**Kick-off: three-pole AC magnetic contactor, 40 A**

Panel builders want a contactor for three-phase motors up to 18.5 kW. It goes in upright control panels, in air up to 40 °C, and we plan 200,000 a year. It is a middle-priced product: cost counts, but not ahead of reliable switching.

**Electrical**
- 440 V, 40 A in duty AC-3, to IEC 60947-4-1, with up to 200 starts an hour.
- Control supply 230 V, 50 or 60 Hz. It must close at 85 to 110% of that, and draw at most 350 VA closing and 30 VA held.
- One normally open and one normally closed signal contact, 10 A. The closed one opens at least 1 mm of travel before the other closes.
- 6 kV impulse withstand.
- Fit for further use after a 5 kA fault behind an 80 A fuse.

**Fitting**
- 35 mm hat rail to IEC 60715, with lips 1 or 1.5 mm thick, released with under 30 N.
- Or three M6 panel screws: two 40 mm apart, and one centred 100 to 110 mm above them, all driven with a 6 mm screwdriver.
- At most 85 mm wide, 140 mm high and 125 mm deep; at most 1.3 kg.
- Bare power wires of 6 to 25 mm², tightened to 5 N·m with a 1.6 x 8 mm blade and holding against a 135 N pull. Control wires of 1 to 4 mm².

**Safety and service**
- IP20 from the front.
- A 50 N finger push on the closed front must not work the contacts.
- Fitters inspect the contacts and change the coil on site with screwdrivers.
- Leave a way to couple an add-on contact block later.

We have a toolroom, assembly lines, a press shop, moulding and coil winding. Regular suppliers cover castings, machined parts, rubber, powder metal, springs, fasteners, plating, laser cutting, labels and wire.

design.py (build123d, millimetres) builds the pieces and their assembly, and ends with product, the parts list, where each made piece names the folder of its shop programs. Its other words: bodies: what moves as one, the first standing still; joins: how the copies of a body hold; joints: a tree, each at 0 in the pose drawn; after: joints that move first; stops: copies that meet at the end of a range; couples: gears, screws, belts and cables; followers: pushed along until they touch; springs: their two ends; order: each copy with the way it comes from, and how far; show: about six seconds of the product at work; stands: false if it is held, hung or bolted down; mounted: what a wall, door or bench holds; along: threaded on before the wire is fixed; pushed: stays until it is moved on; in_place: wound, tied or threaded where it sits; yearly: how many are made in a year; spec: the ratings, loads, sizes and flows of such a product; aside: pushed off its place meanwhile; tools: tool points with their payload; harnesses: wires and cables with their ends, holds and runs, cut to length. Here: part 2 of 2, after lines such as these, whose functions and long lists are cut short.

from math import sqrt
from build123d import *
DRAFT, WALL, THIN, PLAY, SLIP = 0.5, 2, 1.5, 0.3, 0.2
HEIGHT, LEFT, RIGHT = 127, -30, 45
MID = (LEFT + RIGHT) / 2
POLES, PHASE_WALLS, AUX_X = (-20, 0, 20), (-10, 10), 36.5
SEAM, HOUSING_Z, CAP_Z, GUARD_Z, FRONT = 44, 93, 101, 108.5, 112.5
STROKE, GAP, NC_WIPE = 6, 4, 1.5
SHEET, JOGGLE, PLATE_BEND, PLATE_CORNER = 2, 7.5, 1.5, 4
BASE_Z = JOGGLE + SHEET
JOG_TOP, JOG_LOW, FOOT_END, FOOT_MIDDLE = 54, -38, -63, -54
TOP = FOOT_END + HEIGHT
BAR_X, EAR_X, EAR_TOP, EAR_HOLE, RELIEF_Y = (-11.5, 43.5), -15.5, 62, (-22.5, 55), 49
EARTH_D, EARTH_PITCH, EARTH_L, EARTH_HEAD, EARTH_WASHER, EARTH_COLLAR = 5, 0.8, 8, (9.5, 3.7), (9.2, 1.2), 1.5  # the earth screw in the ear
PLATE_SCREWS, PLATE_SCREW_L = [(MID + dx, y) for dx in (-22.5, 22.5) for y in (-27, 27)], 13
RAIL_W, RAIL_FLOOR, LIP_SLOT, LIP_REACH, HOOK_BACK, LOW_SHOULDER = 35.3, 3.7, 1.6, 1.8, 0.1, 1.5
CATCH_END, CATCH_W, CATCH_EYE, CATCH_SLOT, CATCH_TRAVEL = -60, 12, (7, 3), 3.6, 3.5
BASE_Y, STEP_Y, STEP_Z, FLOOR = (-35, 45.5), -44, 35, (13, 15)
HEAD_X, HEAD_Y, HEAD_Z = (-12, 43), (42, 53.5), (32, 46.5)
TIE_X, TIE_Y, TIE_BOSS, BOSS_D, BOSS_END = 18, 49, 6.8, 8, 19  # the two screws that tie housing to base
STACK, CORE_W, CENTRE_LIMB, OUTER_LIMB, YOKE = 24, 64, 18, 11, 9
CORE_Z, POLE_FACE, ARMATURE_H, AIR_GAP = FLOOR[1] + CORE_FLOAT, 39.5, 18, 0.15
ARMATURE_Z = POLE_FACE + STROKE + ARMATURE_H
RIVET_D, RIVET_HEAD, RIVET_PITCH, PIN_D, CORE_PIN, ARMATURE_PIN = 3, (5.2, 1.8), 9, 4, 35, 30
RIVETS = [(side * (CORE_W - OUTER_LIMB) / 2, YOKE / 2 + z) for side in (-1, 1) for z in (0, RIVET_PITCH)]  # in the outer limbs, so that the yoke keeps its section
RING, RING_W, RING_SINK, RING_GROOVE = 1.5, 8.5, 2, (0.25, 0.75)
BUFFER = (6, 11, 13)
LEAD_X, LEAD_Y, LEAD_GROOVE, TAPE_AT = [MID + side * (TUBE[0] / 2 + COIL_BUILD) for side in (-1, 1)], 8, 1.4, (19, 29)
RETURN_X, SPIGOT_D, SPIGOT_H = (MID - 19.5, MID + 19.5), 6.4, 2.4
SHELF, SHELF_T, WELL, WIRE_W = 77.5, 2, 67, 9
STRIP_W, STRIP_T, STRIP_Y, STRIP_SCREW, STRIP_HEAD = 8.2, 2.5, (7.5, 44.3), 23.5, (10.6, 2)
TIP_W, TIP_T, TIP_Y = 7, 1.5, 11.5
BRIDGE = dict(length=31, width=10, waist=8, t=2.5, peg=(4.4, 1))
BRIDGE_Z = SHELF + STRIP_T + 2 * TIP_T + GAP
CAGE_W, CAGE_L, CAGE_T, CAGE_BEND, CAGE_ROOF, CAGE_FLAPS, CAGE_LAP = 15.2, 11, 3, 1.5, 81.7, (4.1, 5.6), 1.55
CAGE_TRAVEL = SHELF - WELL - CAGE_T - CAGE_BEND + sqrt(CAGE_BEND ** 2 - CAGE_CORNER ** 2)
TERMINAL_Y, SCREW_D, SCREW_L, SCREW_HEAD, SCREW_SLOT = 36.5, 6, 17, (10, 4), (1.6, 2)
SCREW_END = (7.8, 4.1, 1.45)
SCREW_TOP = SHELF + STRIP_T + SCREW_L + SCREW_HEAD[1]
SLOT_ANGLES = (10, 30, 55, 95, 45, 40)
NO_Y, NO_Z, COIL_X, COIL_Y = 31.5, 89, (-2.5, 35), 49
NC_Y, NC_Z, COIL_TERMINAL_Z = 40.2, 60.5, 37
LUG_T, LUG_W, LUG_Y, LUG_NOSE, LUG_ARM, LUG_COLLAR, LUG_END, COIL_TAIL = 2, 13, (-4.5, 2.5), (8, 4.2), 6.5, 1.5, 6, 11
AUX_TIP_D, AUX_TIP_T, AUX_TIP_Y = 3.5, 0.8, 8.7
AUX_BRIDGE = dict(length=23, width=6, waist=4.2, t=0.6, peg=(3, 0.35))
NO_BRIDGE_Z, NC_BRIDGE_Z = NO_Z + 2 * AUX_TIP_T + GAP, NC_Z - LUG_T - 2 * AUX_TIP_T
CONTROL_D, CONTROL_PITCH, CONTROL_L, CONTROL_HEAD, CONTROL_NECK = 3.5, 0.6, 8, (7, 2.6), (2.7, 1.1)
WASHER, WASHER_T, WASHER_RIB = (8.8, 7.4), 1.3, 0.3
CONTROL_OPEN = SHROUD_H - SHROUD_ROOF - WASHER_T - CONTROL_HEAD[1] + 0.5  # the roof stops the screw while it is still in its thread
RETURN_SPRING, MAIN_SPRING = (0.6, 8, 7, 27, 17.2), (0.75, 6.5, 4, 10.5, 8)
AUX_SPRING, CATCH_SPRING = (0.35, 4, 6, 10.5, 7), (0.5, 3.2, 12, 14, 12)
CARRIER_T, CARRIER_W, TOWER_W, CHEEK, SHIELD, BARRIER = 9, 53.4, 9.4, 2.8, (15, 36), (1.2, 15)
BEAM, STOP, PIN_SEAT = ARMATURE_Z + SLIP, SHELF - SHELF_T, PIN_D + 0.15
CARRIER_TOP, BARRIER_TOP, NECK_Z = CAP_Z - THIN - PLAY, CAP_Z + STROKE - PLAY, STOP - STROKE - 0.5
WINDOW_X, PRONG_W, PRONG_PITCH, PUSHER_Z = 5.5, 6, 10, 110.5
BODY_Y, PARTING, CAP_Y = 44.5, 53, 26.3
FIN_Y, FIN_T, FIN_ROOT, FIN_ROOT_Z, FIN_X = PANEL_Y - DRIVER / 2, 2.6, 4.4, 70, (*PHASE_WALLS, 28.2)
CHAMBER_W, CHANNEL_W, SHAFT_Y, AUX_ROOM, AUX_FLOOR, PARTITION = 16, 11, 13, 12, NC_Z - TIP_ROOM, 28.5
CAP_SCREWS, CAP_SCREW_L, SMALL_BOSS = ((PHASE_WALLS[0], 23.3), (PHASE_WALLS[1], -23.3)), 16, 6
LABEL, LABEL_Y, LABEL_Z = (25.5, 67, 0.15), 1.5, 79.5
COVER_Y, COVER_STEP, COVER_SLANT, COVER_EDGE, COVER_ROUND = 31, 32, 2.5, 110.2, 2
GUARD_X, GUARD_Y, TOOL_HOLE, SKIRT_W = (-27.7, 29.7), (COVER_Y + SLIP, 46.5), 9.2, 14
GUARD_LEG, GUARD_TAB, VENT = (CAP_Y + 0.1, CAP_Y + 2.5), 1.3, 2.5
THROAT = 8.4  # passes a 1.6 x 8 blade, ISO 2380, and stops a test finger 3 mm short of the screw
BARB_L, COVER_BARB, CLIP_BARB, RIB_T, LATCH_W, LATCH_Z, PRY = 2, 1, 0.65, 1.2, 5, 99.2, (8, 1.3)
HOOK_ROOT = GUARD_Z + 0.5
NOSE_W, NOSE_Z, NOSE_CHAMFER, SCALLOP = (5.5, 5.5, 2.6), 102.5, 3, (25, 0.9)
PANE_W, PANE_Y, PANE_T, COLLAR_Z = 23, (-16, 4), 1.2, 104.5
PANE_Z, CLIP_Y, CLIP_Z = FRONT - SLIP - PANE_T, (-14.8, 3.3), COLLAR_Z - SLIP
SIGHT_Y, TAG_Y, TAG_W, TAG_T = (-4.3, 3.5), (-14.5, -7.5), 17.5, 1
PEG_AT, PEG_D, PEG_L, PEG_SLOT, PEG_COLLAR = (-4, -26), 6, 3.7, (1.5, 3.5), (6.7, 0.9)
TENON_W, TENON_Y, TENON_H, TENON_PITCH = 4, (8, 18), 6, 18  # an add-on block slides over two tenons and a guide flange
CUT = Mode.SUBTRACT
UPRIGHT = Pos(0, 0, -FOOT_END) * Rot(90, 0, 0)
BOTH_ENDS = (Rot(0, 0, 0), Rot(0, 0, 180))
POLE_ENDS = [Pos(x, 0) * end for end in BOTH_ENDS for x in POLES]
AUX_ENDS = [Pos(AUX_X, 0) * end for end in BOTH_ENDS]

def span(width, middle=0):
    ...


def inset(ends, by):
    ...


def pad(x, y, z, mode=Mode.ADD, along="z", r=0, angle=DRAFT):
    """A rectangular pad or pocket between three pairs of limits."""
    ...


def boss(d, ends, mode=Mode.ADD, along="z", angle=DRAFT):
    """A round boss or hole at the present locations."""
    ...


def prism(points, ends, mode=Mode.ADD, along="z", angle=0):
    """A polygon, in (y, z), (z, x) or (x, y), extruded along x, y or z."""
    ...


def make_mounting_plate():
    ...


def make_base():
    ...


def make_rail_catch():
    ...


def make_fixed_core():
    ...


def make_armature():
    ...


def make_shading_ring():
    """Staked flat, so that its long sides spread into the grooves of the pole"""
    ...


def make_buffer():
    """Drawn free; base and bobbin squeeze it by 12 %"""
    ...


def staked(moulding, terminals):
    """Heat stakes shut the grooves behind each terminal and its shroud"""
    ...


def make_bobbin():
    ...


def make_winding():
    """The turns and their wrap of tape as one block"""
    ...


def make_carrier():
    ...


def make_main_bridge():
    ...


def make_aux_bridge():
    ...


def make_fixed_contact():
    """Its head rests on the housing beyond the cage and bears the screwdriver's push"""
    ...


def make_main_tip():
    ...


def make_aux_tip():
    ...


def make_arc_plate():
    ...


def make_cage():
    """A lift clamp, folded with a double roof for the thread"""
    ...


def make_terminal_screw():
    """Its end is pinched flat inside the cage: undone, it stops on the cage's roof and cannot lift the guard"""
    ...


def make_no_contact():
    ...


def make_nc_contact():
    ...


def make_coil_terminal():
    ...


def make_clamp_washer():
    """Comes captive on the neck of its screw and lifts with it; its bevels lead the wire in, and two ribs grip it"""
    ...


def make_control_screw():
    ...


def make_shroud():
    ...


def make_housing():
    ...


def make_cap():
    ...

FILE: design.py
def scallops(end):
    """Shallow hollows between the fins; the middle one lets the screwdriver by to A1."""
    with Locations(*[(x, GUARD_Y[1] - SCALLOP[1] + SCALLOP[0]) for x in POLES]):
        boss(2 * SCALLOP[0], (HOUSING_Z, end), CUT, angle=-DRAFT)


def guard_body():
    with BuildPart() as body:
        pad(GUARD_X, GUARD_Y, (HOUSING_Z, GUARD_Z))
        front = body.faces().sort_by(Axis.Z)[-1].edges()
        fillet(front.filter_by(Axis.Y), COVER_ROUND)
        fillet(body.faces().sort_by(Axis.Z)[-1].edges().sort_by(Axis.Y)[-1], 1)
        with Locations(*[(x, 0) for x in POLES]):
            pad(span(CHANNEL_W - 2 * SLIP), (GUARD_LEG[0], TERMINAL_Y), (HOUSING_Z, GUARD_Z))
        scallops(GUARD_Z)
    return body.part


def make_upper_guard():
    ceiling, body, chamfered = GUARD_Z - WALL, guard_body(), GUARD_Z - (TOOL_HOLE - THROAT) / 2
    with BuildPart() as guard:
        add(body)
        for x, w in zip(FIN_X, NOSE_W):
            pad(span(w, x), (GUARD_Y[1] - 1, FIN_Y), (HOUSING_Z, NOSE_Z))
            if w > FIN_ROOT:
                pad(span(w - 2 * THIN, x), (GUARD_Y[1], FIN_Y - THIN), (HOUSING_Z, NOSE_Z - NOSE_CHAMFER - 0.5), CUT)
        pad((GUARD_X[0], GUARD_X[0] + THIN), (GUARD_Y[1] - 1, FIN_Y), (HOUSING_Z, CAP_Z))  # a half nose beside the side wall
        prism([(FIN_Y, NOSE_Z - NOSE_CHAMFER), (FIN_Y, NOSE_Z), (FIN_Y - NOSE_CHAMFER, NOSE_Z)], (LEFT, RIGHT), CUT, "x")
        pad(inset(GUARD_X, THIN), (GUARD_LEG[1], BODY_Y), (HOUSING_Z, ceiling), CUT)
        pad((LEFT, POLES[0]), span(CAGE_L + 2 * PLAY, TERMINAL_Y), (HOUSING_Z, HOUSING_Z + 2.6), CUT)  # clears the lifted cage
        for x in PHASE_WALLS:  # ledges for the cover's hooks
            pad(span(BOSS_D - 1, x), (GUARD_Y[0] + SLIP, GUARD_Y[0] + WALL), (ceiling, LATCH_Z + 1.1))
        with Locations(*[(x, 0) for x in POLES]):
            pad(span(SKIRT_W), (BODY_Y, GUARD_Y[1]), (HOUSING_Z, SHELF))
            # A leg stands in a pocket of the housing and shuts the arc chamber but for a vent; the cap traps its tab
            pad(span(CHAMBER_W - 2 * PLAY), GUARD_LEG, (HOUSING_Z, SHELF + STRIP_T + VENT))
            pad(span(CHANNEL_W - 1), (GUARD_LEG[0] - GUARD_TAB, GUARD_LEG[0] + 1), (HOUSING_Z, HOUSING_Z - WALL))
        scallops(SHELF)
        with Locations(*[(x, TERMINAL_Y) for x in POLES]):
            boss(THROAT + 2 * (WALL + SLIP), (ceiling, SCREW_TOP + 1))
            boss(THROAT, (GUARD_Z, SCREW_TOP), CUT, angle=-DRAFT)
            boss(TOOL_HOLE, (GUARD_Z, chamfered), CUT, angle=45)
    return guard.part


def make_lower_guard():
    return make_upper_guard().mirror(Plane.XZ)


def cover_body(wall=0):
    """The cover's outside, or with a wall the room in it."""
    left, right = inset((LEFT, RIGHT), 0.4 + wall)
    with BuildPart() as body:
        pad((LEFT, COVER_STEP - wall), span(2 * (COVER_Y - wall)), (CAP_Z, FRONT))
        pad((MID, right), span(2 * (CAP_Y - wall)), (CAP_Z, FRONT))
        with BuildSketch(Plane.XZ) as section:
            with BuildLine():
                crown = ThreePointArc((left + COVER_SLANT, COVER_EDGE - wall), (MID, FRONT - wall), (RIGHT, COVER_EDGE - 0.5 - wall))
                Polyline(crown @ 1, (RIGHT, CAP_Z), (left, CAP_Z), crown @ 0)
            make_face()
            fillet(section.vertices().sort_by(Axis.X)[1], COVER_ROUND - wall)
        extrude(amount=COVER_Y, both=True, mode=Mode.INTERSECT)
    return body.part


def cover_hook():
    """A long, thin hook whose barb slopes both ways, so that the cover pulls off by hand"""
    root, tip = HOOK_ROOT, LATCH_Z - BARB_L
    with BuildPart() as hook:
        prism([(COVER_Y - 1.4, root), (COVER_Y - 0.1, root), (COVER_Y, LATCH_Z + BARB_L - SLIP), (COVER_Y + COVER_BARB, LATCH_Z), (COVER_Y, tip), (COVER_Y - 1, tip)],
              span(2 * LATCH_W), along="x")
        pad(span(LATCH_W), (0, TOP), (root, tip), Mode.INTERSECT)
    return hook.part


def make_cover():
    pane, seat = inset(span(PANE_W, WINDOW_X), -0.1), PANE_Z
    outside, room, hook = cover_body(), cover_body(THIN), cover_hook()
    with BuildPart() as cover:
        add(outside)
        add(room, mode=CUT)
        with Locations(*BOTH_ENDS):
            pad(span(POLES[2] - POLES[0] + CHANNEL_W + SLIP), (CAP_Y, COVER_Y + 1), (CAP_Z, GUARD_Z + 0.1), CUT)
        add([Pos(x, 0) * end * hook for x in PHASE_WALLS for end in BOTH_ENDS])
        pad((RIGHT - PRY[0], RIGHT), (-COVER_Y, PRY[0] - CAP_Y), (CAP_Z, CAP_Z + PRY[1]), CUT)  # notch for a screwdriver
        # Window: collar, seat, sight opening, slots for the clips and a pocket for the tag
        pad(inset(pane, -THIN), inset(PANE_Y, -THIN), (seat, COLLAR_Z))
        pad(inset(pane, 3.3), (PANE_Y[0], SIGHT_Y[0] - THIN), (COLLAR_Z, seat - TAG_T - THIN), CUT)
        pad(pane, inset(PANE_Y, -0.1), (seat, FRONT), CUT, angle=0)
        pad(pane, SIGHT_Y, (seat, COLLAR_Z), CUT, angle=-DRAFT)
        for x in ((pane[0], pane[0] + 1.8), (pane[1] - 1.8, pane[1])):
            pad(x, (PANE_Y[0] + 1, 0), (seat, COLLAR_Z), CUT, angle=-DRAFT)
        pad(span(TAG_W + SLIP, WINDOW_X), inset(TAG_Y, -0.1), (seat, seat - TAG_T), CUT, angle=0)
        pad(span(BARRIER[0] + WALL, PHASE_WALLS[1]), span(BARRIER[1]), (COLLAR_Z, BARRIER_TOP + 0.5), CUT)
        for x in span(TENON_PITCH, WINDOW_X):  # ribs either side of the cap's tenons keep both rows of hooks engaged
            for y in inset(TENON_Y, -0.1 - RIB_T / 2):
                pad(span(TENON_W, x), span(RIB_T, y), (seat, CAP_Z + TENON_H - THIN))
        with Locations(PEG_AT):
            boss(PEG_D + 2.4, (seat, FRONT - SLIP - PEG_L + 1), angle=0)
            boss(PEG_D - 0.05, (FRONT, GUARD_Z), CUT, angle=0)
    return cover.part


def make_window():
    seat, edge = PANE_Z, PANE_W / 2
    with BuildPart() as window:
        for s in (1, -1):
            prism([(seat, s * edge), (CLIP_Z, s * (edge + 0.07)), (CLIP_Z, s * (edge + CLIP_BARB)), (CLIP_Z - BARB_L, s * edge), (CLIP_Z - BARB_L, s * (edge - 0.95)),
                   (seat, s * (edge - 1.05))], PANE_Y, along="y")
        pad(span(2 * PANE_W), CLIP_Y, (seat, CLIP_Z - BARB_L), Mode.INTERSECT)
        pad(span(PANE_W), PANE_Y, (seat, seat + PANE_T), angle=0)
    return window.part


def make_tag():
    with BuildPart() as tag:
        pad(span(TAG_W), TAG_Y, (0, TAG_T), r=0.5, angle=0)
    return tag.part


def make_seal_peg():
    with BuildPart() as peg:
        boss(PEG_D, (0, -PEG_L), angle=0)
        boss(PEG_COLLAR[0], (-PEG_L, PEG_COLLAR[1] - PEG_L), angle=0)  # collar between cover and guard
        pad(span(PEG_SLOT[0]), span(PEG_SLOT[1]), (0, -2.5), CUT, angle=0)
    return peg.part


def make_label():
    with BuildPart() as label:
        pad(span(LABEL[0]), span(LABEL[1]), (0, LABEL[2]), r=1.5, angle=0)
    return label.part


def make_spring(wire, outer, coils, free, fitted):
    """A coil spring as the tube that it fills when fitted"""
    with BuildPart() as spring:
        boss(outer, (0, fitted), angle=0)
        boss(outer - 2 * wire, (0, fitted), CUT, angle=0)
    return spring.part


def make_pan_screw(d, length, head, high, point=0):
    with BuildPart() as screw:
        boss(head, (0, high), angle=0)
        fillet(screw.edges().sort_by(Axis.Z)[-1], high / 2)
        with Locations(Rot(0, 0, 0), Rot(0, 0, 90)):
            pad(span(head / 2), span(d / 4), (high, high / 3), CUT, angle=0)
        boss(d, (0, point - length), angle=0)
        if point:
            with Locations((0, 0, point / 2 - length)):
                Cone(d / 10, d / 2, point)
    return screw.part


def make_tapping_screw(d, length):
    return make_pan_screw(d, length, *{2.9: (5.5, 2.4), 3.5: (6.6, 2.9)}[d], point=0.8 * d)


def make_earth_screw():
    """Drawn in one with its captive spring washer"""
    with BuildPart() as screw:
        add(make_pan_screw(EARTH_D, EARTH_L, *EARTH_HEAD))
        boss(EARTH_WASHER[0], (0, -EARTH_WASHER[1]), angle=0)
    return screw.part


def make_rivet():
    with BuildPart() as rivet:
        for ends in ((0, RIVET_HEAD[1]), (-STACK, -STACK - RIVET_HEAD[1])):
            boss(RIVET_HEAD[0], ends, angle=35)
        boss(RIVET_D, (0, -STACK), angle=0)
    return rivet.part


def make_pin(length):
    with BuildPart() as pin:
        boss(PIN_D, (0, length), angle=0)
        chamfer(pin.edges().filter_by(GeomType.CIRCLE), 0.4)
    return pin.part


def copies(piece, *places):
    return [UPRIGHT * place * piece for place in places]


FLIP, ACROSS = Rot(0, 180, 0), Rot(0, 90, 0)
CORE, ARMATURE = Pos(MID, 0, CORE_Z), Pos(MID, 0, ARMATURE_Z) * FLIP
NO_LUGS = [end * Pos(0, NO_Y, NO_Z) for end in AUX_ENDS]
NC_LUGS = [end * Pos(0, NC_Y, NC_Z) for end in AUX_ENDS]
COIL_LUGS = [Pos(x, COIL_Y, COIL_TERMINAL_Z) for x in COIL_X]
LUGS = NO_LUGS + NC_LUGS + COIL_LUGS
AUX_BRIDGES = [Pos(AUX_X, 0, NO_BRIDGE_Z), Pos(AUX_X, 0, NC_BRIDGE_Z) * FLIP]
CATCH_SEAT = (MID, BASE_Y[0] + WALL, (BASE_Z + FLOOR[0]) / 2)

if __name__ == "__main__":
    main_tips = [end * Pos(0, TIP_Y, z) for z in (SHELF + STRIP_T, BRIDGE_Z - TIP_T) for end in POLE_ENDS]
    aux_tips = [end * Pos(0, AUX_TIP_Y, z) for z in (NO_Z, NC_Z - LUG_T - AUX_TIP_T, NO_BRIDGE_Z - AUX_TIP_T, NC_BRIDGE_Z) for end in AUX_ENDS]
    terminal_screws = [end * Pos(0, TERMINAL_Y, SCREW_TOP - SCREW_HEAD[1]) * Rot(0, 0, a) for end, a in zip(POLE_ENDS, SLOT_ANGLES)]
    rivets = [stack * Pos(STACK / 2, y, z) * ACROSS for stack in (CORE, ARMATURE) for y, z in RIVETS]
    assembly = Compound(children=[
        *copies(make_base(), Pos()),  # Base
        *copies(make_mounting_plate(), Pos()),  # Mounting plate
        *copies(make_tapping_screw(3.5, PLATE_SCREW_L), *[Pos(x, y, JOGGLE) * FLIP for x, y in PLATE_SCREWS]),  # Plate screw
        *copies(make_earth_screw(), Pos(*EAR_HOLE, BASE_Z + EARTH_WASHER[1])),  # Earth screw
        *copies(make_rail_catch(), Pos(MID, 0)),  # Rail catch
        *copies(make_spring(*CATCH_SPRING), Pos(CATCH_SEAT) * Rot(-90, 0, 0)),  # Catch spring
        *copies(make_fixed_core(), CORE),  # Fixed core
        *copies(make_armature(), ARMATURE),  # Armature
        *copies(make_rivet(), *rivets),  # Rivet
        *copies(make_shading_ring(), *[Pos(MID, y, POLE_FACE - RING_SINK) for y in span(CORE_W - RING_W)]),  # Shading ring
        *copies(make_pin(CORE_PIN), CORE * Pos(-CORE_PIN / 2, 0, YOKE / 2) * ACROSS),  # Core pin
        *copies(make_pin(ARMATURE_PIN), ARMATURE * Pos(-ARMATURE_PIN / 2, 0, YOKE / 2) * ACROSS),  # Armature pin
        *copies(make_buffer(), *[Pos(x, 0, CORE_Z + YOKE / 2) for x in span(STACK + BUFFER[0] + SLIP, MID)]),  # Buffer
        *copies(staked(make_bobbin(), COIL_LUGS), Pos()),  # Bobbin
        *copies(make_winding(), Pos(MID, 0)),  # Winding
        *copies(make_coil_terminal(), *COIL_LUGS),  # Coil terminal
        *copies(make_spring(*RETURN_SPRING), *[Pos(x, 0, HEAD_Z[1]) for x in RETURN_X]),  # Return spring
        *copies(make_carrier(), Pos()),  # Carrier
        *copies(make_main_bridge(), *[Pos(x, 0, BRIDGE_Z) for x in POLES]),  # Main bridge
        *copies(make_spring(*MAIN_SPRING), *[Pos(x, 0, BRIDGE_Z + BRIDGE["t"]) for x in POLES]),  # Contact spring
        *copies(make_aux_bridge(), *AUX_BRIDGES),  # Aux bridge
        *copies(make_spring(*AUX_SPRING), *[place * Pos(0, 0, AUX_BRIDGE["t"]) for place in AUX_BRIDGES]),  # Aux spring
        *copies(staked(make_housing(), NO_LUGS + NC_LUGS), Pos()),  # Housing
        *copies(make_tapping_screw(3.5, 32), *[Pos(TIE_X, y, PARTING) for y in (TIE_Y, -TIE_Y)]),  # Tie screw
        *copies(make_fixed_contact(), *[end * Pos(0, 0, SHELF) for end in POLE_ENDS]),  # Fixed contact
        *copies(make_main_tip(), *main_tips),  # Main tip
        *copies(make_tapping_screw(2.9, 9.5), *[end * Pos(0, STRIP_SCREW, SHELF + STRIP_T) for end in POLE_ENDS]),  # Contact screw
        *copies(make_arc_plate(), *[end * Pos(0, 0, SHELF) for end in POLE_ENDS]),  # Arc plate
        *copies(make_cage(), *[end * Pos(0, TERMINAL_Y, WELL) for end in POLE_ENDS]),  # Cage
        *copies(make_terminal_screw(), *terminal_screws),  # Terminal screw
        *copies(make_no_contact(), *NO_LUGS),  # NO contact
        *copies(make_nc_contact(), *NC_LUGS),  # NC contact
        *copies(make_aux_tip(), *aux_tips),  # Aux tip
        *copies(make_clamp_washer(), *LUGS),  # Clamp washer
        *copies(make_control_screw(), *[place * Pos(0, 0, WASHER_T) for place in LUGS]),  # Control screw
        *copies(make_shroud(), *LUGS),  # Shroud
        *copies(make_cap(), Pos()),  # Cap
        *copies(make_tapping_screw(2.9, CAP_SCREW_L), *[Pos(x, y, CAP_Z) for x, y in CAP_SCREWS]),  # Cap screw
        *copies(make_upper_guard(), Pos()),  # Upper guard
        *copies(make_lower_guard(), Pos()),  # Lower guard
        *copies(make_cover(), Pos()),  # Cover
        *copies(make_window(), Pos(WINDOW_X, 0)),  # Window
        *copies(make_tag(), Pos(WINDOW_X, 0, PANE_Z - TAG_T)),  # Tag
        *copies(make_seal_peg(), Pos(*PEG_AT, FRONT - SLIP)),  # Seal peg
        *copies(make_label(), Pos(LEFT, 0, PARTING) * Rot(0, DRAFT - 90, 0) * Pos(LABEL_Z - PARTING, LABEL_Y)),  # Label
    ])


def at(x, y, z):
    """A point of the upright product."""
    return [x, -z, y - FOOT_END]


def made(name, material, finish, **more):
    return {name: {"folder": name.lower().replace(" ", "_"), "material": material, "finish": finish, **more}}


def each(name, *numbers):
    return [f"{name}-{n}" for n in numbers]


def put(way, travel, *names):
    return {"put": list(names), "from": way, "travel": travel}


def thread(male, d, pitch, start, end, x=0, y=0):
    return [{"male": male, "d": d, "pitch": pitch, "from": [x, y, start], "to": [x, y, end]}]


def tipped(piece, tips, way):
    """A contact and its tips, brazed or resistance welded before anything else is near."""
    return {"group": piece, "steps": [{"put": [piece]}, put(way, 5, *tips)]}


def threaded_in(piece, way, lift):
    """A bridge goes through the wide part of its window and drops on its seat."""
    return {"put": ["@" + piece], "path": [[lift * v for v in way], [0, 0, 35]]}


def wired(*numbers):
    """Each screw goes in from the front with its washer, then its shroud slides over them from its end."""
    return [*[put(FORE, 50, f"Control screw-{n}", f"Clamp washer-{n}") for n in numbers],
            *[put(BELOW if n in (2, 4) else ABOVE, 30, f"Shroud-{n}") for n in numbers]]


FORE, AFT, ABOVE, BELOW, PORT, STARBOARD = [0, -1, 0], [0, 1, 0], [0, 0, 1], [0, 0, -1], [-1, 0, 0], [1, 0, 0]
DARK, WHITE, BLUE = "#474e57 plastic", "#e9e9e4 plastic", "#46548c plastic"
SIX, THREE = range(1, 7), range(1, 4)
CLAMP_SCREW = {"bought": "terminal screw M3.5 x 8, cross recess, with captive clamp washer", "material": "steel", "finish": "zinc steel"}
LUG_THREAD = thread(False, CONTROL_D, CONTROL_PITCH, 0, -LUG_T - LUG_COLLAR)
TIPS = {**{f"Fixed contact-{n}": (each("Main tip", n), FORE) for n in SIX},
        **{f"Main bridge-{n}": (each("Main tip", n + 6, n + 9), AFT) for n in THREE},
        **{f"NO contact-{n}": (each("Aux tip", n), FORE) for n in (1, 2)},
        **{f"NC contact-{n}": (each("Aux tip", n + 2), AFT) for n in (1, 2)},
        "Aux bridge-1": (each("Aux tip", 5, 6), AFT), "Aux bridge-2": (each("Aux tip", 7, 8), FORE)}
# Each bridge: its body, copy, spring, the two tips that meet, x, the spring's start and length, and its range on the carrier
BRIDGES = [*[(f"pole {n}", f"Main bridge-{n}", f"Contact spring-{n}", each("Main tip", n + 6, n), x, BRIDGE_Z + BRIDGE["t"], MAIN_SPRING[4], [0, STROKE - GAP]) for n, x in zip(THREE, POLES)],
           ("NO", "Aux bridge-1", "Aux spring-1", each("Aux tip", 5, 1), AUX_X, NO_BRIDGE_Z + AUX_BRIDGE["t"], AUX_SPRING[4], [0, STROKE - GAP]),
           ("NC", "Aux bridge-2", "Aux spring-2", each("Aux tip", 7, 3), AUX_X, NC_BRIDGE_Z - AUX_BRIDGE["t"], -AUX_SPRING[4], [0, NC_WIPE])]
TERMINALS = [(n, at(x, y, SHELF)) for n, (y, x) in zip(SIX, [(y, x) for y in (TERMINAL_Y, -TERMINAL_Y) for x in POLES])]
CONTROLS = [(n, at(*place.position)) for n, place in zip(SIX, LUGS)]

product = {
    "name": "Three-pole AC contactor, 40 A, 230 V coil",
    "yearly": 200000,
    "pieces": {
        **made("Base", "PA6-GF30 V0", "#54575c plastic"),
        **made("Mounting plate", "steel DC01", "zinc steel", threads=thread(False, EARTH_D, EARTH_PITCH, BASE_Z, JOGGLE - EARTH_COLLAR, *EAR_HOLE)),
        **made("Rail catch", "PA6-GF30 V0", DARK),
        **made("Fixed core", "electrical steel M400-50A", "steel"),
        **made("Armature", "electrical steel M400-50A", "steel"),
        **made("Shading ring", "copper ETP", "copper", set=True),
        **made("Buffer", "rubber HNBR", "black rubber"),
        **made("Bobbin", "PBT-GF30 V0", "#54575c plastic", set=True),
        **made("Winding", "copper winding", "copper"),
        **made("Carrier", "PBT-GF30 V0", BLUE),
        **made("Main bridge", "copper ETP", "copper"),
        **made("Aux bridge", "phosphor bronze", "bronze"),
        **made("Housing", "PA6-GF30 V0", DARK, set=True),
        **made("Fixed contact", "copper ETP", "silver"),
        **made("Main tip", "silver contact AgSnO2", "silver"),
        **made("Aux tip", "silver contact AgNi", "silver"),
        **made("Arc plate", "steel DC01", "zinc steel"),
        **made("Cage", "steel DC01", "zinc steel", threads=thread(False, SCREW_D, 1, CAGE_ROOF - WELL, CAGE_ROOF - WELL + 2 * CAGE_T + CAGE_LAP)),
        **made("Terminal screw", "cold-heading steel C10C", "zinc steel", set=True, threads=thread(True, SCREW_D, 1, -2, SCREW_END[2] - SCREW_L)),
        **made("Coil terminal", "brass C260", "tin", threads=LUG_THREAD),
        **made("NO contact", "brass C260", "brass", threads=LUG_THREAD),
        **made("NC contact", "brass C260", "brass", threads=LUG_THREAD),
        **made("Shroud", "PA6 V0", WHITE),
        **made("Cap", "PA6-GF30 V0", WHITE),
        **made("Upper guard", "PA6 V0", DARK),
        **made("Lower guard", "PA6 V0", DARK),
        **made("Cover", "PC V0", WHITE),
        **made("Window", "PC", "clear"),
        **made("Tag", "PC", WHITE),
        **made("Seal peg", "PA6", "#35355e plastic"),
        **made("Label", "polyester film", "#e2e5e8 plastic"),
        **made("Return spring", "spring steel", "steel"),
        **made("Contact spring", "stainless steel 304", "stainless steel"),
        **made("Aux spring", "stainless steel 304", "stainless steel"),
        **made("Catch spring", "spring steel", "steel"),
        "Plate screw": {"bought": f"TAPPING 3.5x{PLATE_SCREW_L}"},
        "Earth screw": {"bought": "pan head screw M5 x 8, cross recess, with captive spring washer", "material": "steel", "finish": "zinc steel", "grams": 3,
                        "threads": thread(True, EARTH_D, EARTH_PITCH, -EARTH_WASHER[1], -EARTH_L)},
        "Tie screw": {"bought": "TAPPING 3.5x32"},
        "Contact screw": {"bought": "TAPPING 2.9x9.5"},
        "Cap screw": {"bought": f"TAPPING 2.9x{CAP_SCREW_L}"},
        "Control screw": {**CLAMP_SCREW, "grams": 1.1, "threads": thread(True, CONTROL_D, CONTROL_PITCH, -CONTROL_NECK[1], -CONTROL_L)},
        "Clamp washer": {**CLAMP_SCREW, "grams": 0.5},
        "Rivet": {"bought": f"RIVET {RIVET_D}x{STACK}"},
        "Core pin": {"bought": f"ISO2338 {PIN_D}x{CORE_PIN}"},
        "Armature pin": {"bought": f"ISO2338 {PIN_D}x{ARMATURE_PIN}"},
    },
    "bodies": {
        "frame": ["Base-1"],
        "carrier": ["Carrier-1", "Armature-1", "Armature pin-1", *each("Rivet", 5, 6, 7, 8)],
        **{body: [copy, *TIPS[copy][0]] for body, copy, *_ in BRIDGES},
        **{f"screw {n}": each("Terminal screw", n) for n in SIX},
        **{f"clamp {n}": each("Cage", n) for n in SIX},
        **{f"control {n}": each("Control screw", n) for n in SIX},
        **{f"washer {n}": each("Clamp washer", n) for n in SIX},
        "catch": ["Rail catch-1"],
    },
    "joins": [
        # Main tips are brazed on their silver backs by induction, not in a furnace
        *[[tip, piece, "braze" if tip.startswith("Main") else "weld"] for piece, (tips, _) in TIPS.items() for tip in tips],
        *[[ring, "Fixed core-1", "stake"] for ring in each("Shading ring", 1, 2)],
        ["Core pin-1", "Fixed core-1", "press"],
        ["Armature pin-1", "Armature-1", "press"],
        ["Winding-1", "Bobbin-1", "linked"],
        *[["Bobbin-1", copy, "stake"] for copy in each("Coil terminal", 1, 2) + each("Shroud", 5, 6)],
        *[["Housing-1", copy, "stake"] for copy in each("NO contact", 1, 2) + each("NC contact", 1, 2) + each("Shroud", 1, 2, 3, 4)],
        *[["Cover-1", guard, "snap"] for guard in ("Upper guard-1", "Lower guard-1")],
        ["Window-1", "Cover-1", "snap"],
        ["Seal peg-1", "Cover-1", "press"],  # only against turning; its collar is shut in between cover and guard
        ["Label-1", "Housing-1", "glue"],
    ],
    "joints": [
        {"name": "stroke", "type": "slide", "on": "frame", "moves": "carrier", "at": at(MID, 0, SHELF), "axis": AFT, "range": [0, STROKE]},
        # The wipes are those in service; a bridge can be pushed further, until its spring is solid
        *[{"name": f"{body} wipe", "type": "slide", "on": "carrier", "moves": body, "at": at(x, 0, z), "axis": FORE, "range": travel}
          for body, _, _, _, x, z, _, travel in BRIDGES],
        *[{"name": f"tighten {n}", "type": "hinge", "on": "frame", "moves": f"screw {n}", "at": place, "axis": AFT, "range": [0, 360 * CAGE_TRAVEL]} for n, place in TERMINALS],
        *[{"name": f"lift {n}", "type": "slide", "on": "frame", "moves": f"clamp {n}", "at": place, "axis": FORE, "range": [0, CAGE_TRAVEL]} for n, place in TERMINALS],
        *[{"name": f"open {n}", "type": "screw", "on": "frame", "moves": f"control {n}", "at": place, "axis": FORE, "pitch": CONTROL_PITCH,
           "range": [0, 360 * CONTROL_OPEN / CONTROL_PITCH]} for n, place in CONTROLS],
        *[{"name": f"rise {n}", "type": "slide", "on": "frame", "moves": f"washer {n}", "at": place, "axis": FORE, "range": [0, CONTROL_OPEN - 0.1]} for n, place in CONTROLS],
        {"name": "release", "type": "slide", "on": "frame", "moves": "catch", "at": at(*CATCH_SEAT), "axis": BELOW, "range": [0, CATCH_TRAVEL]},
    ],
    "stops": [
        {"joint": "stroke", "at": 0, "between": ["Carrier-1", "Housing-1"]},
        {"joint": "stroke", "at": STROKE, "between": ["Armature-1", "Fixed core-1"]},
        *[{"joint": f"lift {n}", "at": end, "between": [f"Cage-{n}", other]} for n in SIX for end, other in ((0, f"Terminal screw-{n}"), (CAGE_TRAVEL, f"Fixed contact-{n}"))],
        *[{"joint": f"open {n}", "at": 360 * CONTROL_OPEN / CONTROL_PITCH, "between": [f"Control screw-{n}", f"Shroud-{n}"]} for n in SIX],
        {"joint": "release", "at": 0, "between": ["Rail catch-1", "Base-1"]},
        {"joint": "release", "at": CATCH_TRAVEL, "between": ["Rail catch-1", "Mounting plate-1"]},
    ],
    "couples": [{"follows": f"lift {n}", "drive": f"tighten {n}", "ratio": 1 / 360, "between": [f"Cage-{n}", f"Terminal screw-{n}"]} for n in SIX],
    "followers": [
        *[{"joint": f"{body} wipe", "between": tips, "toward": -1 if length > 0 else 1} for body, _, _, tips, _, _, length, _ in BRIDGES],
        *[{"joint": f"rise {n}", "between": [f"Clamp washer-{n}", f"Control screw-{n}"], "pushed": True} for n in SIX],
    ],
    "springs": [
        *[{"copy": f"Return spring-{n}", "from": ["frame", at(x, 0, HEAD_Z[1])], "to": ["carrier", at(x, 0, BEAM)]} for n, x in enumerate(RETURN_X, 1)],
        *[{"copy": spring, "from": [body, at(x, 0, z)], "to": ["carrier", at(x, 0, z + length)]} for body, _, spring, _, x, z, length, _ in BRIDGES],
        {"copy": "Catch spring-1", "from": ["frame", at(*CATCH_SEAT)], "to": ["catch", at(MID, CATCH_SEAT[1] + CATCH_SPRING[4], CATCH_SEAT[2])]},
    ],
    "order": [
        *[tipped(piece, *tips) for piece, tips in TIPS.items()],
        # The poles are ground, and the pins' holes are reamed, once rivets and rings are in
        {"group": "core", "steps": [
            {"put": ["Fixed core-1"]}, put(STARBOARD, 30, *each("Rivet", 1, 2, 3, 4)), put(FORE, 10, *each("Shading ring", 1, 2)),
            put(PORT, 40, "Core pin-1"), put(PORT, 10, "Buffer-1"), put(STARBOARD, 10, "Buffer-2")]},
        {"group": "coil", "steps": [
            {"put": ["Bobbin-1"]}, put(ABOVE, 20, *each("Coil terminal", 1, 2)), {"put": ["Winding-1"], "in_place": "wound"}, *wired(5, 6)]},
        *[{"group": f"power clamp {n}", "steps": [{"put": [f"Cage-{n}"]}, put(FORE, 15, f"Terminal screw-{n}")]} for n in SIX],
        {"group": "armature", "steps": [{"put": ["Armature-1"]}, put(PORT, 30, *each("Rivet", 5, 6, 7, 8))]},
        {"group": "moving set", "steps": [
            {"put": ["Carrier-1"]}, *[threaded_in(f"Main bridge-{n}", FORE, 5.2) for n in THREE],
            threaded_in("Aux bridge-1", FORE, 3.4), threaded_in("Aux bridge-2", AFT, 1.9),
            put(ABOVE, 20, *each("Contact spring", *THREE), *each("Aux spring", 1, 2)), put(AFT, 25, "@armature"), put(PORT, 50, "Armature pin-1")]},
        {"group": "head", "steps": [
            {"put": ["Housing-1"]}, put(AFT, 75, "@moving set"), *[put(FORE, 50, f"@power clamp {n}") for n in SIX],
            *[{**put(ABOVE if n < 4 else BELOW, 50, f"@Fixed contact-{n}"), "aside": dict.fromkeys([f"Cage-{n}", f"Terminal screw-{n}"], [0, -WALL, 0])} for n in SIX],
            put(FORE, 35, *each("Contact screw", *SIX)), put(FORE, 30, *each("Arc plate", *SIX)),
            put(ABOVE, 50, "@NC contact-1"), put(BELOW, 50, "@NC contact-2"), *wired(3, 4),
            put(ABOVE, 50, "@NO contact-1"), put(BELOW, 50, "@NO contact-2"), *wired(1, 2),
            put(FORE, 40, "Upper guard-1", "Lower guard-1"), put(FORE, 25, "Cap-1"), put(FORE, 25, *each("Cap screw", 1, 2))]},
        {"group": "cover", "steps": [{"put": ["Cover-1"]}, put(FORE, 10, "Tag-1"), put(FORE, 15, "Window-1"), put(AFT, 15, "Seal peg-1")]},
        {"put": ["Base-1"]}, put(AFT, 20, "Rail catch-1"), put(AFT, 20, "Catch spring-1"), put(AFT, 20, "Mounting plate-1"),
        put(AFT, 20, *each("Plate screw", 1, 2, 3, 4)), put(FORE, 20, "Earth screw-1"), put(FORE, 40, "@core"), put(FORE, 30, "@coil"), put(FORE, 10, *each("Return spring", 1, 2)),
        put(FORE, 30, "@head"), put(FORE, 90, *each("Tie screw", 1, 2)), put(FORE, 20, "@cover"), put(PORT, 5, "Label-1"),
    ],
    "harnesses": [{
        "name": f"Coil lead A{n}", "after": "Winding-1",
        "ends": {"coil": {"on": "Winding-1", "by": "lead", "at": at(start, LEAD_Y, SEAM - 1), "out": [side, 0, 0]},
                 "tail": {"on": f"Coil terminal-{n}", "by": "solder", "at": at(x + side * WALL, COIL_Y - COIL_TAIL, COIL_TERMINAL_Z - LUG_T / 2), "out": BELOW}},
        "holds": {"flange": {"by": "tape", "on": "Bobbin-1", "at": at(MID + side * TAPE_AT[0], TAPE_AT[1], SEAM - 0.6), "along": ABOVE}},
        "runs": [["coil", lengths[0], "flange", lengths[1], "tail"]],
        "wires": [[f"A{n}", "coil.1", "tail.1", "AWG28 white PTFE 600 V", 0.11]]} for n, side, start, x, lengths in zip((1, 2), (-1, 1), LEAD_X, COIL_X, ((25, 15), (25, 18)))],
    "show": [
        {"move": {f"tighten {n}": 720 for n in SIX}, "seconds": 1.5},
        {"move": {"stroke": STROKE}, "seconds": 1}, {"move": {"stroke": 0}, "seconds": 1},
        {"move": {"stroke": STROKE}, "seconds": 0.5}, {"move": {"stroke": 0}, "seconds": 0.5},
        {"move": {"release": CATCH_TRAVEL}, "seconds": 0.8}, {"move": {"release": 0}, "seconds": 0.7},
    ],
    "stands": False,
    "mounted": ["Mounting plate-1"],  # on a rail it hangs by the base's hook and the catch instead
    # 40 A holds for the poles (10 A for the auxiliaries), 5 kA behind an 80 A fuse, IP20 from the front
    "spec": {"volts": 440, "amps": 40, "hz": 50, "ka": 5, "watts_lost": 15, "ip": 20, "size": [RIGHT - LEFT, FRONT, HEIGHT], "grams": 1130,
             "mates": [["Base-1", "DIN foot", at(MID, 0, RAIL_FLOOR), FORE]],
             "swap": {"pull": FORE, "grip": "Housing-1", "release": "release", "live": False, "tools": True},
             "loads": [{"joint": "tighten 1", "newton_metres": 5}, {"on": "Fixed contact-2", "newtons": 135, "way": ABOVE}]},
}
